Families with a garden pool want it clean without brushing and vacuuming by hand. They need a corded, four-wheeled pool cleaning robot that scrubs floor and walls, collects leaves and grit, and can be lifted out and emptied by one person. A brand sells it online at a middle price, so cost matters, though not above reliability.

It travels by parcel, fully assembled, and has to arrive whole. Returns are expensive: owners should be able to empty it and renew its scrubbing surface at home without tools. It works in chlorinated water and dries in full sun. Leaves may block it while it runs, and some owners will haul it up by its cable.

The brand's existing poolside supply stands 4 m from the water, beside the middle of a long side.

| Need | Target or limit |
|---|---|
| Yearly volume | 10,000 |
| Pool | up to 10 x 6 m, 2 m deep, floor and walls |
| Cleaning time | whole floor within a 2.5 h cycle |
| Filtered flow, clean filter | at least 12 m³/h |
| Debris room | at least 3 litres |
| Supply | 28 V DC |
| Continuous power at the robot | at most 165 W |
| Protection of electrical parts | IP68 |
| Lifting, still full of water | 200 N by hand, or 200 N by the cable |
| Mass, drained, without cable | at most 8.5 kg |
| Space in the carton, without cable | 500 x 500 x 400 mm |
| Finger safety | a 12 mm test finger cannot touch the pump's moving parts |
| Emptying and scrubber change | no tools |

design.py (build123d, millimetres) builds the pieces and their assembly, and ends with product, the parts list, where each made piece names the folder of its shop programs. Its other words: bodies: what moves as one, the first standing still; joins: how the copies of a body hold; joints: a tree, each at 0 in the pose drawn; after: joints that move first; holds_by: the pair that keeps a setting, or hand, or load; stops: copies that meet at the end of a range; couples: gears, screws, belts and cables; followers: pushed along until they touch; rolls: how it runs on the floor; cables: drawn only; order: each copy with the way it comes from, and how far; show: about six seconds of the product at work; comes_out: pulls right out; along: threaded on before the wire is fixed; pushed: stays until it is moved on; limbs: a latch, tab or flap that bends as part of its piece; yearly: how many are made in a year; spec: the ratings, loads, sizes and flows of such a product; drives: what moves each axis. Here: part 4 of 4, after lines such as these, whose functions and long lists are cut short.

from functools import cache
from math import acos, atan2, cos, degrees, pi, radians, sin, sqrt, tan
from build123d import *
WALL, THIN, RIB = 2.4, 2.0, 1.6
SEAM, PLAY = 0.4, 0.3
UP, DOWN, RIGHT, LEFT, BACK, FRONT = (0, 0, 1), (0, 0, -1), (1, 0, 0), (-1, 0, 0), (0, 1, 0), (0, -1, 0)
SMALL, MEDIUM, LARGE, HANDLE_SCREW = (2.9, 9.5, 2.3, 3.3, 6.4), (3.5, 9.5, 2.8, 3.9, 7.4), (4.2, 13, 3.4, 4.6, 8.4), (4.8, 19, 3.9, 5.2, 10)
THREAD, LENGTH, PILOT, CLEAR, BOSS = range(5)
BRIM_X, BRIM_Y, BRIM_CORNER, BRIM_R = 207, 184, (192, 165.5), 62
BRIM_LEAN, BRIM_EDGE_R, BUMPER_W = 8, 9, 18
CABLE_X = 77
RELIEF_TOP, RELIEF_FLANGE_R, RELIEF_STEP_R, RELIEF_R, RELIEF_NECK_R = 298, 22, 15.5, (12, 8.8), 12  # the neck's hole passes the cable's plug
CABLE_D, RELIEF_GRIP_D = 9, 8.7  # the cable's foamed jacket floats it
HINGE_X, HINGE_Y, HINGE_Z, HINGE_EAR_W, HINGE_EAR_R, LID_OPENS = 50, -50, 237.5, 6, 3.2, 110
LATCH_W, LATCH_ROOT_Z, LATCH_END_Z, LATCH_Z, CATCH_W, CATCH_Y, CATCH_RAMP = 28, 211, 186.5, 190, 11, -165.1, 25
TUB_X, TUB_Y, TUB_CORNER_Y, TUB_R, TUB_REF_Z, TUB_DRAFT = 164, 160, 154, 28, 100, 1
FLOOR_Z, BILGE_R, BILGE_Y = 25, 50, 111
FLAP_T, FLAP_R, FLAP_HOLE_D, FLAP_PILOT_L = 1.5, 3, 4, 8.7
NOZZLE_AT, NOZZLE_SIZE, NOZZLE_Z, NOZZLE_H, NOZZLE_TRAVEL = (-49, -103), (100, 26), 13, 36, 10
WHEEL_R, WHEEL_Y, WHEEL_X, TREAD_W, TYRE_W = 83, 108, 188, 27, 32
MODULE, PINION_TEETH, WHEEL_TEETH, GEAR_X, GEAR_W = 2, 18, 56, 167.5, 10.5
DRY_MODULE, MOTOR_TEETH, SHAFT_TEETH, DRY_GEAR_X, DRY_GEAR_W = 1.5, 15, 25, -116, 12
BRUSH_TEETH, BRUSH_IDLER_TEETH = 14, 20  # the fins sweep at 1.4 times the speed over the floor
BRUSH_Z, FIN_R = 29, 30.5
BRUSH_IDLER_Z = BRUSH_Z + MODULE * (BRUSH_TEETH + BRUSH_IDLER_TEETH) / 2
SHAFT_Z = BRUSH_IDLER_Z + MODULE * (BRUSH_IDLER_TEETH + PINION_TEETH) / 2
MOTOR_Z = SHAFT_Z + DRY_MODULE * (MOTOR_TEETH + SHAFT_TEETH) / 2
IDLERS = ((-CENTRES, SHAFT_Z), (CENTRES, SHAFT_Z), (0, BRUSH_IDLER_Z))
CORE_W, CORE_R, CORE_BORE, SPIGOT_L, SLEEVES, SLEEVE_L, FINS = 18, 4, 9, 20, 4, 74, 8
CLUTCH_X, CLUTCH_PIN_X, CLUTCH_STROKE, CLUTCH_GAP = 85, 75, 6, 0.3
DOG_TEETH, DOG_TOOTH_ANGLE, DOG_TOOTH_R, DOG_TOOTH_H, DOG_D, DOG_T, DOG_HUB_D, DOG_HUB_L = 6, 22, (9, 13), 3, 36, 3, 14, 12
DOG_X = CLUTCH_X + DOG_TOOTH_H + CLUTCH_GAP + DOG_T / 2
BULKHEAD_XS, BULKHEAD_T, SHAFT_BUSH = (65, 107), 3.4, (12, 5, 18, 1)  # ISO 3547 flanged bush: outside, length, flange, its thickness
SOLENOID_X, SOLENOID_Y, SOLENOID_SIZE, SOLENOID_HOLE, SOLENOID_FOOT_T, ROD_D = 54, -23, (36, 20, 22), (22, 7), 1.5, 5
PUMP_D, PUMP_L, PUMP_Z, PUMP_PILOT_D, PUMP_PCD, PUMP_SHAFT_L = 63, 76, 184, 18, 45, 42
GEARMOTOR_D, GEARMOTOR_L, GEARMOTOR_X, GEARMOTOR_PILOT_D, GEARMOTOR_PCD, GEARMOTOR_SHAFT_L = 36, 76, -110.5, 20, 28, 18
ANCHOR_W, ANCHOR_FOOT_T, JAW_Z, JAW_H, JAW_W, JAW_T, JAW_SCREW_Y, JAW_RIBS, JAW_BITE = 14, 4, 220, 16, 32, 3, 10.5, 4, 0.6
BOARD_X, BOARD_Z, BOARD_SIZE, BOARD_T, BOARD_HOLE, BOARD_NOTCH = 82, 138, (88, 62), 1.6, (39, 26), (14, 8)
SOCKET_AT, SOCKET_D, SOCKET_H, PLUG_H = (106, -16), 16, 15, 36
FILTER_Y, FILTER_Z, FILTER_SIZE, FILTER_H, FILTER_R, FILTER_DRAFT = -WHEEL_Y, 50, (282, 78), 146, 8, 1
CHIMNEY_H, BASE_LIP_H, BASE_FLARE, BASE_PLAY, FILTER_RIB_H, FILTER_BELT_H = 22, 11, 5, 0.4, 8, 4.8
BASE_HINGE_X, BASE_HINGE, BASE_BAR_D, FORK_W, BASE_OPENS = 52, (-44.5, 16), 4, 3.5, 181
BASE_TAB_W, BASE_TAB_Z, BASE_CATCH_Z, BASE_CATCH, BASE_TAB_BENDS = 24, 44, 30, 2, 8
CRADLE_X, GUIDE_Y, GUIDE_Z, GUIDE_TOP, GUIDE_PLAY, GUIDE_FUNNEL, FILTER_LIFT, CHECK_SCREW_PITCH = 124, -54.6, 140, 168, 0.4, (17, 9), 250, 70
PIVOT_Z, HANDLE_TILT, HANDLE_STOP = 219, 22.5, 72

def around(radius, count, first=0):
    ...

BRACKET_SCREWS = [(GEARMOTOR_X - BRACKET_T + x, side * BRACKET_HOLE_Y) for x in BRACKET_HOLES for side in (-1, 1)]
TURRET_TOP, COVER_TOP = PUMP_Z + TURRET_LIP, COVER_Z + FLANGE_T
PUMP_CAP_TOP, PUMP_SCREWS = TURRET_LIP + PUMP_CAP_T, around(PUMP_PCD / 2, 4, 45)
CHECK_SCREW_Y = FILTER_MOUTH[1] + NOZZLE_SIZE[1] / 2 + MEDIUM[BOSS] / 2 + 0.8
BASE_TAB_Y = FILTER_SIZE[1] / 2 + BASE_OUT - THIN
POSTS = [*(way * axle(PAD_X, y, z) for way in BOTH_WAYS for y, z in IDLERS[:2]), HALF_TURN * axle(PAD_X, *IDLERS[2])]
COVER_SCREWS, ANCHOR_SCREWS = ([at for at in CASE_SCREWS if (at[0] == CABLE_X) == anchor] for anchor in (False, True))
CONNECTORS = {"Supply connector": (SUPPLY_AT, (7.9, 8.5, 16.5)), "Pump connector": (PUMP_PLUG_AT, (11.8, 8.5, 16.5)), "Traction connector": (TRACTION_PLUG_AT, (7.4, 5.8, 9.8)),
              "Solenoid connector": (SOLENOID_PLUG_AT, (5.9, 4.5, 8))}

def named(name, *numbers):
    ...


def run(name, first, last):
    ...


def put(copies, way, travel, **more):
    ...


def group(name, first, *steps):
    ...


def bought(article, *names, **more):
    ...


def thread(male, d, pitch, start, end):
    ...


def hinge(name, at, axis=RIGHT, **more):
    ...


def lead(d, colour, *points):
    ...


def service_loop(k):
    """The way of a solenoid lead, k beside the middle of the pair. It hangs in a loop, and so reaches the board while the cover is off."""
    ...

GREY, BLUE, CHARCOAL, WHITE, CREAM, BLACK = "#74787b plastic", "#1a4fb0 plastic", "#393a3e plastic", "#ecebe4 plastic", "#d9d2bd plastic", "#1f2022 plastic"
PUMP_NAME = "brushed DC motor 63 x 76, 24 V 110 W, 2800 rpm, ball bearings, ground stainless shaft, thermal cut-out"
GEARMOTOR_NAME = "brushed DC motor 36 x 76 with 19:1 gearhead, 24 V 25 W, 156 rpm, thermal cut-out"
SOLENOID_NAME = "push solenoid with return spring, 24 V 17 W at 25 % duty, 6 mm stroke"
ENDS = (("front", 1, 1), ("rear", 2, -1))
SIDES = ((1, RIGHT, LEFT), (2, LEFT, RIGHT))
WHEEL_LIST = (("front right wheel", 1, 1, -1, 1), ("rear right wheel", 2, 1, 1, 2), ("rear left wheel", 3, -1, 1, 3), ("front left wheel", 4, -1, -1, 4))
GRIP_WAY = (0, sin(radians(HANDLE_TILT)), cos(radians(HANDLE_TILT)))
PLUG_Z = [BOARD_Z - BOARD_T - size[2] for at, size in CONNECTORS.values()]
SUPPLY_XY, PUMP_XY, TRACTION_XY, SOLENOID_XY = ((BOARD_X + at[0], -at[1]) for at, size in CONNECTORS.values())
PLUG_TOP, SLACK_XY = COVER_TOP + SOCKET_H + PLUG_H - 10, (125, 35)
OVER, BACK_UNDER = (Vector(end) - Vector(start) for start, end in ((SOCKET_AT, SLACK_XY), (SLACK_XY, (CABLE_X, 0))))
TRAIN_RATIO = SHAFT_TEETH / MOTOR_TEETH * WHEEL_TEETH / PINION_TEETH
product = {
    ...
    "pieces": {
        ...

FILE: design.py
        **bought("twin-lip shaft seal DIN 3760 AS 10 x 22 x 6", "Shaft seal", material="rubber FKM", finish="black rubber", grams=4),
        **bought("twin-lip shaft seal DIN 3760 AS 8 x 22 x 7", "Pump seal", material="rubber FKM", finish="black rubber", grams=5),
        **bought("flanged polymer plain bush ISO 3547, 10 x 12 x 5", "Shaft bush", material="PA6", finish=CHARCOAL, grams=0.5),
        **bought(SOLENOID_NAME, "Solenoid", material="steel", finish="zinc steel", grams=80),
        **bought(SOLENOID_NAME, "Solenoid plunger", material="steel", finish="steel", grams=17, threads=[thread(False, 3, 0.5, (DOG_X - SOLENOID_X, 0, 0), (DOG_X - SOLENOID_X - 8, 0, 0))]),
        **bought(PUMP_NAME, "Pump motor", material="steel", finish="zinc steel", grams=560,
                 threads=[thread(False, 4, 0.7, (x, y, 0), (x, y, -8)) for x, y in PUMP_SCREWS]),
        **bought(PUMP_NAME, "Pump rotor", material="stainless steel 316", finish="stainless steel", grams=310,
                 threads=[thread(False, 3, 0.5, (0, 0, PUMP_SHAFT_L), (0, 0, PUMP_SHAFT_L - 9))]),
        **bought(GEARMOTOR_NAME, "Gearmotor", material="steel", finish="zinc steel", grams=320,
                 threads=[thread(False, 3, 0.5, (x, y, 0), (x, y, -6)) for x, y in around(GEARMOTOR_PCD / 2, 4, 45)]),
        **bought(GEARMOTOR_NAME, "Gearmotor shaft", material="steel", finish="steel", grams=20),
        **bought("JST VH 2-pole header with plug, 10 A", "Supply connector", material="PA6", finish=WHITE, grams=2),
        **bought("JST VH 3-pole header with plug, 10 A", "Pump connector", material="PA6", finish=WHITE, grams=3),
        **bought("JST XH 2-pole header with plug, 3 A", "Traction connector", material="PA6", finish=WHITE, grams=1),
        **bought("JST PH 2-pole header with plug, 2 A", "Solenoid connector", material="PA6", finish=WHITE, grams=0.5),
        **bought("panel socket IP68 M16, 2-pole, keyed, 10 A", "Socket", material="PA6", finish=BLACK, grams=11,
                 threads=[thread(True, SOCKET_D, 1, (0, 0, -9), (0, 0, -1)), thread(True, SOCKET_D, 1, (0, 0, 4), (0, 0, SOCKET_H))]),
        **bought("lock nut M16 x 1 of the panel socket", "Socket nut", material="PA6", finish=BLACK, grams=1, threads=[thread(False, SOCKET_D, 1, (0, 0, 0), (0, 0, 4))]),
        **bought("cable plug IP68 M16, 2-pole, keyed, 10 A, with clamping gland, on a 16 m floating cable 2 x 1.5 mm2 with swivel", "Cable plug", material="PA6", finish=BLACK, grams=16, threads=[thread(False, SOCKET_D, 1, (0, 0, -10), (0, 0, 0))]),
    },
    "bodies": {
        "frame": ["Tub-1"],
        "traction": ["Gearmotor shaft-1", "Motor pinion-1"],
        "cross shaft": ["Shaft-1", "Shaft gear-1", "Clutch hub-1", *run("Cross pin", 1, 2), "Bearing inner ring-2", "Pinion-2", "Pinion screw-2"],
        "steering shaft": ["Steering shaft-1", "Bearing inner ring-1", "Pinion-1", "Pinion screw-1"],
        "dog": ["Clutch dog-1"], "clutch": ["Solenoid plunger-1", "Shifter-1", "Shifter screw-1"],
        **{f"idler {n}": [f"Idler-{n}"] for n in range(1, 5)}, "brush idler": ["Brush idler-1"],
        **{name: [f"Wheel gear-{n}", f"Rim-{n}", f"Tyre-{n}", f"Hub cap-{n}", *run("Wheel screw", 3 * n - 2, 3 * n)] for name, n, *rest in WHEEL_LIST},
        "brush": ["Brush core-1", *run("Brush sleeve", 1, SLEEVES), "Brush pinion-1", "Brush journal-1"],
        "pump": ["Pump rotor-1", "Propeller-1", "Propeller screw-1"],
        "handle": ["Handle bar-1", *(f"{name}-{n}" for name in ("Handle arm", "Float", "Handle pin", "Handle screw") for n in (1, 2)), *run("Float screw", 1, 4), *run("Float nut", 1, 4)],
        **{f"{end} lid": [f"Lid-{n}", f"Window-{n}", f"Bumper-{n}", f"Window screw-{n}", *run("Lid screw", 6 * n - 5, 6 * n)] for end, n, way in ENDS},
        **{f"{end} nozzle": [f"Nozzle-{n}"] for end, n, way in ENDS},
        **{f"{end} filter": [f"Filter frame-{n}", *run("Filter mesh", 2 * n - 1, 2 * n)] for end, n, way in ENDS},
        **{f"{end} base": [f"Filter base-{n}", f"Check flap-{n}", *run("Flap screw", 2 * n - 1, 2 * n)] for end, n, way in ENDS},
    },
    "joins": [
        *([f"Bush-{n}", "Tub-1", "snap"] for n in (1, 2)), *([f"Post sleeve-{n}", "Tub-1", "press"] for n in range(1, len(POSTS) + 1)), *([f"Hinge pin-{n}", "Deck-1", "press"] for n in range(1, 5)),
        *([f"Hub cap-{n}", f"Rim-{n}", "snap"] for n in range(1, 5)),
        ["Strain relief-1", "Deck-1", "press"],  # a grommet: its rubber lip also springs out under the deck
        *([copy, "Brush core-1", "press"] for copy in (*run("Brush sleeve", 1, SLEEVES), "Brush pinion-1", "Brush journal-1")), *([f"Cross pin-{n}", "Shaft-1", "press"] for n in (1, 2)),
        ["Bearing inner ring-1", "Steering shaft-1", "press"], ["Bearing inner ring-2", "Shaft-1", "press"],
        *([f"{name}-{n}", "Motor case-1", "press"] for name in ("Bearing outer ring", "Shaft seal", "Shaft bush") for n in (1, 2)), ["Pump seal-1", "Pump cap-1", "press"],
        ["Motor pinion-1", "Gearmotor shaft-1", "glue"],  # retaining compound; the flat carries the torque
        *([f"{name}-1", "Control board-1", "solder"] for name in CONNECTORS),
        *([f"Filter mesh-{n}", f"Filter frame-{(n + 1) // 2}", "overmould"] for n in range(1, 5)),
    ],
    "joints": [
        hinge("traction", (DRY_GEAR_X, 0, MOTOR_Z)), hinge("cross shaft", (0, 0, SHAFT_Z)), hinge("brush", (0, 0, BRUSH_Z)), hinge("pump", (0, 0, PUMP_Z), UP),
        hinge("steering shaft", (BULKHEAD_XS[1], 0, SHAFT_Z)), hinge("brush idler", (-GEAR_X - GEAR_W / 2, 0, BRUSH_IDLER_Z)),
        {"name": "clutch", "type": "slide", "on": "frame", "moves": "clutch", "at": [SOLENOID_X, SOLENOID_Y, SHAFT_Z], "axis": list(RIGHT), "range": [0, CLUTCH_STROKE]},
        {"name": "dog", "type": "slide", "on": "steering shaft", "moves": "dog", "at": [DOG_X, 0, SHAFT_Z], "axis": list(RIGHT), "range": [0, CLUTCH_STROKE]},
        *(hinge(f"idler {2 * n - 1 + k}", (side * (GEAR_X + GEAR_W / 2), side * y, z)) for n, side in ((1, 1), (2, -1)) for k, (y, z) in enumerate(IDLERS[:2])),
        *(hinge(name, (side * WHEEL_X, end * WHEEL_Y, WHEEL_R)) for name, n, side, end, turned_by in WHEEL_LIST),
        hinge("handle", (0, 0, PIVOT_Z), range=[HANDLE_TILT - HANDLE_STOP, HANDLE_TILT + HANDLE_STOP], holds_by="posed"),  # in water its floats keep it upright
        *(hinge(f"{end} lid", (0, way * HINGE_Y, HINGE_Z), (-way, 0, 0), range=[0, LID_OPENS], holds_by=[f"Lid-{n}", f"Keeper-{n}"], after={"handle": HANDLE_TILT, f"{end} latch": 5}) for end, n, way in ENDS),
        *({"name": f"{end} nozzle", "type": "slide", "on": "frame", "moves": f"{end} nozzle", "at": [way * NOZZLE_AT[0], way * NOZZLE_AT[1], FLOOR_Z], "axis": list(DOWN), "range": [0, NOZZLE_TRAVEL],
           "holds_by": [f"Clamp screw-{2 * n}", f"Nozzle-{n}"]} for end, n, way in ENDS),
        *({"name": f"{end} filter", "type": "slide", "on": "frame", "moves": f"{end} filter", "at": [0, way * FILTER_Y, FILTER_Z], "axis": list(UP), "range": [0, FILTER_LIFT], "comes_out": True, "holds_by": "hand",
           "after": {"handle": HANDLE_TILT, f"{end} latch": 5, f"{end} lid": LID_OPENS}} for end, n, way in ENDS),
        *(hinge(f"{end} base", (0, way * (FILTER_Y + BASE_HINGE[0]), FILTER_Z + BASE_HINGE[1]), (-way, 0, 0), on=f"{end} filter", range=[0, BASE_OPENS], holds_by=[f"Filter base-{n}", f"Filter frame-{n}"],
                after={"handle": HANDLE_TILT, f"{end} latch": 5, f"{end} lid": LID_OPENS, f"{end} filter": FILTER_LIFT, f"{end} tab": BASE_TAB_BENDS}) for end, n, way in ENDS),
    ],
    "limbs": [
        *({"name": f"{end} latch", "of": f"Lid-{n}", "box": [[-LATCH_W / 2 - 1, -BRIM_Y, LATCH_END_Z - 1], [LATCH_W / 2 + 1, -TUB_Y - 2, LATCH_ROOT_Z - 0.5]],
           "at": [0, way * (BUMPER_W + SEAM + 1 - BRIM_Y), LATCH_ROOT_Z], "axis": [-way, 0, 0], "range": [0, 5]} for end, n, way in ENDS),  # the catch's ramp bends it as the lid is lifted, not a finger
        *({"name": f"{end} check flap", "of": f"Check flap-{n}", "box": [[-NOZZLE_SIZE[0], -2 * NOZZLE_SIZE[1], -1], [NOZZLE_SIZE[0], -MEDIUM[BOSS] / 2 - 1, FLAP_T + 1]],
           "at": [0, way * (FILTER_Y + CHECK_SCREW_Y - MEDIUM[BOSS] / 2 - 1), FILTER_Z + CHIMNEY_H + FLAP_T], "axis": [-way, 0, 0], "range": [0, 60]} for end, n, way in ENDS),  # the suction lifts it
        *({"name": f"{end} tab", "of": f"Filter base-{n}", "box": [[-BASE_TAB_W, BASE_TAB_Y - 1, BASE_LIP_H + 0.5], [BASE_TAB_W, BASE_TAB_Y + 10, BASE_TAB_Z + 1]],
           "at": [0, way * (FILTER_Y + BASE_TAB_Y + THIN / 2), FILTER_Z + BASE_LIP_H], "axis": [-way, 0, 0], "range": [0, BASE_TAB_BENDS]} for end, n, way in ENDS),
    ],
    "stops": [
        *({"joint": "handle", "at": HANDLE_TILT + way * HANDLE_STOP, "between": ["Handle arm-1", "Deck-1"]} for way in (-1, 1)),
        *({"joint": f"{end} lid", "at": 0, "between": [f"Bumper-{n}", "Tub-1"]} for end, n, way in ENDS),
        *({"joint": f"{end} lid", "at": LID_OPENS, "between": [f"Lid-{n}", "Deck-1"]} for end, n, way in ENDS),
        *({"joint": f"{end} nozzle", "at": at, "between": [f"Nozzle-{n}", f"Clamp screw-{2 * n}"]} for end, n, way in ENDS for at in (0, NOZZLE_TRAVEL)),
        *({"joint": f"{end} filter", "at": 0, "between": [f"Filter base-{n}", "Tub-1"]} for end, n, way in ENDS),
        *({"joint": f"{end} base", "at": at, "between": [f"Filter base-{n}", f"Filter frame-{n}"]} for end, n, way in ENDS for at in (0, BASE_OPENS)),
        *({"joint": "clutch", "at": at, "between": ["Solenoid plunger-1", "Solenoid-1"]} for at in (0, CLUTCH_STROKE)),
    ],
    "couples": [
        {"follows": "cross shaft", "drive": "traction", "ratio": -MOTOR_TEETH / SHAFT_TEETH, "between": ["Shaft gear-1", "Motor pinion-1"]},
        {"follows": "dog", "drive": "clutch", "ratio": 1, "between": ["Clutch dog-1", "Shifter-1"]},
        *({"follows": f"idler {n}", "drive": "steering shaft" if n < 3 else "cross shaft", "ratio": -1, "between": [f"Idler-{n}", f"Pinion-{(n + 1) // 2}"]} for n in range(1, 5)),
        {"follows": "brush idler", "drive": "cross shaft", "ratio": -PINION_TEETH / BRUSH_IDLER_TEETH, "between": ["Brush idler-1", "Pinion-2"]},
        *({"follows": name, "drive": f"idler {by}", "ratio": -PINION_TEETH / WHEEL_TEETH, "between": [f"Wheel gear-{n}", f"Idler-{by}"]} for name, n, side, end, by in WHEEL_LIST),
        {"follows": "brush", "drive": "brush idler", "ratio": -BRUSH_IDLER_TEETH / BRUSH_TEETH, "between": ["Brush pinion-1", "Brush idler-1"]},
    ],
    # Straight ahead the dog lies in the hub, whose teeth push it round. To turn, the gearmotor stops, the solenoid pushes the dog onto the case's rib, and the left wheels
    # alone swing the robot round the locked right ones, either way, at 0.5 rad/s, until the gyroscope reads the angle: 90 degrees in 3 s.
    "followers": [{"joint": "steering shaft", "between": ["Clutch dog-1", "Clutch hub-1"], "pushed": True}],
    "rolls": {"along": list(FRONT), "wheels": [[name, f"Tyre-{n}"] for name, n, side, *rest in WHEEL_LIST if side < 0], "driven_by": "front left wheel"},  # the right wheels roll with them while the dog is in
    "drives": [
        {"joint": "traction", "by": ["Gearmotor-1", "Gearmotor shaft-1"], "rated": 0.8, "peak": 2, "speed": 936, "brake": False},
        {"joint": "pump", "by": ["Pump motor-1", "Pump rotor-1"], "rated": 0.28, "peak": 0.5, "speed": 16800, "brake": False},
        {"joint": "clutch", "by": ["Solenoid-1", "Solenoid plunger-1"], "rated": 5, "peak": 8, "speed": 100, "brake": False},
    ],
    # Water: Nozzle > chimney of the Filter base > Check flap, which the suction lifts > Filter mesh > Tub > bars and duct of the Pump guard > Propeller > grille; 20 m3/h.
    # About a quarter of it enters by seams and vents, not by the nozzles. Lifted out, the tub empties through the Drain flaps.
    # Supply: the poolside unit (100 to 250 V, 210 W, on a 30 mA RCD; not drawn) gives 28 V DC, 7.5 A. Its switch is the stop: it cuts all drives.
    #   Floating cable (0.43 ohm: 24.8 V are left at 7.5 A) > Cable plug > Socket > two 1 mm2 leads > J1. The controller pulses each load down to 24 V.
    #   Pump rail: 6.3 A fuse F1.   Drive rail: 3 A fuse F2.   5 V rail: 78M05, 20 mA, for the two gate drivers.   3.3 V rail: MCP1700, 12 mA, for controller and gyroscope.
    # Pump motor, 3.5 A running, 4.6 A rated (it starts softly, and the controller holds the rail to 4.8 A): transistor Q1 with shunt and freewheel diode > J2 > two 1 mm2 leads.
    # Gearmotor, 1 A (2 A limit): H-bridge DRV8871 > J3 > two 0.33 mm2 leads.
    # Solenoid, 0.7 A while the robot turns: transistor Q2 with gate driver and freewheel diode > J4 > two 0.22 mm2 leads.
    # Gyroscope and accelerometer: on the board, on I2C. No brakes, encoders or switches; obstacles show in the accelerometer, dry running and a jammed propeller in the pump's current.
    "cables": [
        lead(CABLE_D, "light grey", ((*SOCKET_AT, PLUG_TOP), UP), ((*((a + b) / 2 for a, b in zip(SOCKET_AT, SLACK_XY)), PLUG_TOP + OVER.length / 2), OVER.normalized()), ((*SLACK_XY, PLUG_TOP), DOWN),
             (((SLACK_XY[0] + CABLE_X) / 2, SLACK_XY[1] / 2, PLUG_TOP - BACK_UNDER.length / 2), BACK_UNDER.normalized()), ((CABLE_X, 0, PLUG_TOP), UP), ((CABLE_X, 0, RELIEF_TOP - 1), UP)),
        *(lead(2, colour, ((SOCKET_AT[0] + k, SOCKET_AT[1] + 5.6, COVER_TOP - 13), BACK), (((SOCKET_AT[0] + SUPPLY_XY[0]) / 2, 4 + k, COVER_TOP - 13), LEFT), ((SUPPLY_XY[0] + k, 20, COVER_TOP - 13), BACK),
               ((SUPPLY_XY[0] + k, 27.5, BOARD_Z + 4), DOWN), ((SUPPLY_XY[0] + k, 27.5, PLUG_Z[0]), DOWN), ((SUPPLY_XY[0] + k, (27.5 + SUPPLY_XY[1]) / 2, PLUG_Z[0] - 7.3), FRONT),
               ((SUPPLY_XY[0] + k, SUPPLY_XY[1], PLUG_Z[0]), UP)) for k, colour in ((-2, "red"), (2, "black"))),
        *(lead(2, colour, ((PUMP_XY[0], PUMP_XY[1] + k, PLUG_Z[1]), DOWN), ((PUMP_XY[0] - 7.5, PUMP_XY[1] + k, PLUG_Z[1] - 7.5), LEFT),
               ((sqrt(PUMP_D ** 2 / 4 - (PUMP_XY[1] + k) ** 2), PUMP_XY[1] + k, PLUG_Z[1] - 7.5), LEFT)) for k, colour in ((-4, "red"), (4, "black"))),
        *(lead(1.5, colour, ((TRACTION_XY[0], TRACTION_XY[1] + k, PLUG_Z[2]), DOWN), ((TRACTION_XY[0] - 7, SOLENOID_Y + 5 + k, PLUG_Z[2] - 9), (-0.7, -0.7, 0)), ((26, SOLENOID_Y - 4 + k, SHAFT_Z + 7), DOWN),
               ((16, SOLENOID_Y - 4 + k, SHAFT_Z - 2), LEFT), ((-35, TRACTION_XY[1] + k, SHAFT_Z - 2), LEFT), ((-45, TRACTION_XY[1] + k, SHAFT_Z + 8), UP),
               ((-45, TRACTION_XY[1] + k, MOTOR_Z - sqrt(GEARMOTOR_D ** 2 / 4 - (TRACTION_XY[1] + k) ** 2)), UP)) for k, colour in ((-1.25, "orange"), (1.25, "brown"))),
        *(lead(1.2, colour, *service_loop(k)) for k, colour in ((-1, "red"), (1, "blue"))),
    ],

    "order": [
        group("solenoid", "Shifter-1", put(["Solenoid-1", "Solenoid plunger-1"], LEFT, 15), put("Shifter screw-1", RIGHT, 15)),
        group("case", "Motor case-1", put("Shaft bush-1", LEFT, 10), put("Shaft bush-2", RIGHT, 10), put(["Shaft gear-1", "Clutch hub-1"], UP, 80), put("Shaft-1", LEFT, 240), put(run("Cross pin", 1, 2), UP, 70),
              {"put": ["Clutch dog-1"], "path": [[DOG_TOOTH_H, 0, 0], [0, 0, 80]]}, put("Steering shaft-1", RIGHT, 70), put("@solenoid", UP, 75), put(run("Solenoid screw", 1, 2), UP, 75),
              *(step for n, out, back in SIDES for step in (put([f"Bearing inner ring-{n}", f"Bearing outer ring-{n}"], out, 30), put(f"Shaft seal-{n}", out, 25))), put("Gasket-1", UP, 10)),
        group("gearmotor", "Motor bracket-1", put(["Gearmotor-1", "Gearmotor shaft-1"], RIGHT, 80), put(run("Gearmotor screw", 1, 4), LEFT, 20), put("Motor pinion-1", LEFT, 15)),
        group("board", "Control board-1", put([f"{name}-1" for name in CONNECTORS], DOWN, 10)),
        group("cover", "Motor cover-1", put("Cap ring-1", UP, 10), put("Pump cap-1", UP, 15), put(["Pump motor-1", "Pump rotor-1"], DOWN, 90),  # on heat paste
              put(run("Bonded seal", 1, 4), UP, 10), put(run("Pump screw", 1, 4), UP, 20), put("Pump seal-1", UP, 45),
              put("Socket ring-1", UP, 10), put("Socket-1", UP, 25), put("Socket nut-1", DOWN, 20), put("@gearmotor", DOWN, 20), put(run("Bracket screw", 1, len(BRACKET_SCREWS)), DOWN, 50),
              put("@board", DOWN, 20), put(run("Board screw", 1, 4), DOWN, 20)),
        group("block", "@case", put("@cover", UP, 60), put(run("Cover screw", 1, len(COVER_SCREWS)), UP, 20), put("Cable anchor-1", UP, 20), put(run("Anchor screw", 1, 2), UP, 25),
              put("Propeller-1", UP, 20), put("Propeller screw-1", UP, 15), put("Pump guard-1", UP, 50), put(run("Guard screw", 1, 2), UP, 20)),
        group("brush", "Brush core-1", *(put(f"Brush sleeve-{n}", way, 165) for n, way in ((2, LEFT), (1, LEFT), (3, RIGHT), (4, RIGHT)))),
        *(group(name, f"Rim-{n}", put(f"Tyre-{n}", (side, 0, 0), 35), put(f"Wheel gear-{n}", (-side, 0, 0), 20), put(run("Wheel screw", 3 * n - 2, 3 * n), (side, 0, 0), 20)) for name, n, side, *rest in WHEEL_LIST),
        *(group(f"{end} base", f"Filter base-{n}", put(f"Check flap-{n}", UP, 10), put(run("Flap screw", 2 * n - 1, 2 * n), UP, 15)) for end, n, way in ENDS),
        *(group(f"{end} filter", f"Filter frame-{n}", *(put(f"Filter mesh-{m}", DOWN, 0) for m in (2 * n - 1, 2 * n)),
                put(f"@{end} base", (0, -way, 0), 15, turn={"at": [0, way * (FILTER_Y + BASE_HINGE[0]), FILTER_Z + BASE_HINGE[1]], "axis": [-way, 0, 0], "angle": 90})) for end, n, way in ENDS),
        group("handle", "Handle bar-1", *(step for n, out, back in SIDES for step in (
            put(f"Float-{n}", out, 70), put(f"Handle arm-{n}", out, 30), put(run("Float nut", 2 * n - 1, 2 * n), back, 35), put(run("Float screw", 2 * n - 1, 2 * n), out, 90)))),
        group("top", "Deck-1", put("@handle", GRIP_WAY, 60), *(step for n, out, back in SIDES for step in (put(f"Handle pin-{n}", back, 25), put(f"Handle screw-{n}", back, 35))),
              put("Outlet cover-1", UP, 25), put("Outlet screw-1", UP, 15),
              *(step for end, n, way in ENDS for step in (
                  put(f"Lid-{n}", UP, 40), put(f"Hinge pin-{2 * n - 1}", (way, 0, 0), 25), put(f"Hinge pin-{2 * n}", (-way, 0, 0), 25), put(f"Window-{n}", UP, 20), put(f"Window screw-{n}", UP, 15),
                  put(f"Bumper-{n}", UP, 40), put(run("Lid screw", 6 * n - 5, 6 * n), DOWN, 15)))),
        {"put": ["Tub-1"]},
        *(step for name, n, side, *rest in WHEEL_LIST for step in (put(f"Stub axle-{n}", (side, 0, 0), 25), put(f"Axle washer-{n}", (-side, 0, 0), 16), put(f"Axle nut-{n}", (-side, 0, 0), 16))),
        put(run("Drain flap", 1, 4), DOWN, 10), put(run("Drain screw", 1, 8), DOWN, 15), put(run("Nozzle", 1, 2), DOWN, 30), *(put(run("Clamp screw", 2 * n - 1, 2 * n), (0, -way, 0), 15) for end, n, way in ENDS),
        put("@block", UP, 160), put(run("Block screw", 1, 4), DOWN, 50), put("@brush", DOWN, 50),
        *(step for n, out, back in SIDES for step in (put(f"Bush-{n}", out, 20), put(run("Post sleeve", 2 * n - 1, 3 * n - 1), out, 20))),
        put("Brush journal-1", RIGHT, 45), put("Brush pinion-1", LEFT, 45), put("Brush idler-1", LEFT, 20),
        *(step for n, out, back in SIDES for step in (
            put(f"Pinion-{n}", out, 35), put(f"Pinion screw-{n}", out, 30), put(run("Idler", 2 * n - 1, 2 * n), out, 20),
            put(f"Side shell-{n}", out, 140), put(run("Shell screw", 2 * n - 1, 2 * n), out, 20))),
        *(step for name, n, side, *rest in WHEEL_LIST for step in (
            put(f"@{name}", (side, 0, 0), 50), put(f"Thrust washer-{n}", (side, 0, 0), 20), put(f"Axle clip-{n}", UP, 15), put(f"Hub cap-{n}", (side, 0, 0), 15))),
        put(run("Keeper", 1, 2), UP, 45), put(run("Keeper screw", 1, 4), UP, 25),
        put("@front filter", UP, 170), put("@rear filter", UP, 170),
        put("Cable plug-1", UP, 30), put("Cable clamp-1", RIGHT, 15), put(run("Cable clamp screw", 1, 2), RIGHT, 20),  # the cable is threaded through the top first, which then slides down it
        put("@top", UP, 70),
        put(named("Deck screw", 1, 3), UP, 70), *({"put": [f"Deck screw-{n}"], "path": [[0, 0, 20], [side * 40, 0, 0]]} for n, side in ((2, -1), (4, 1))),
        put("Strain relief-1", UP, 15),
    ],
    "show": [
        {"move": {"handle": HANDLE_TILT, "pump": 360}, "seconds": 0.4},
        {"move": {"traction": -220 * TRAIN_RATIO, "pump": 2160, "handle": -25}, "seconds": 1.4, "steady": True},
        {"move": {"traction": 0, "pump": 3600, "handle": 70}, "seconds": 1.2, "steady": True},
        {"move": {"clutch": CLUTCH_STROKE, "pump": 3960, "handle": HANDLE_TILT}, "seconds": 0.4},
        {"move": {"traction": -180 * SHAFT_TEETH / MOTOR_TEETH, "pump": 4680}, "seconds": 0.6, "steady": True},  # only the left wheels turn
        {"move": {"clutch": 0, "front latch": 5}, "seconds": 0.3},
        {"move": {"front lid": LID_OPENS}, "seconds": 0.7},
        {"move": {"front filter": FILTER_LIFT, "front tab": BASE_TAB_BENDS}, "seconds": 0.8},
        {"move": {"front base": 90}, "seconds": 0.5},
    ],
    "spec": {
        "grams": 6800,
        "size": [2 * (WHEEL_X + TYRE_W), 2 * (WHEEL_Y + WHEEL_R), 470], "volts": 28, "watts": 165, "ip": 68,
        "loads": [{"on": "Handle bar-1", "newtons": 200, "way": list(GRIP_WAY)},  # lifted out of the pool, still full of water
                  {"on": "Cable anchor-1", "newtons": 200, "way": list(UP), "at": [CABLE_X, 0, JAW_Z]}],  # or hauled up by its cable
    },
}
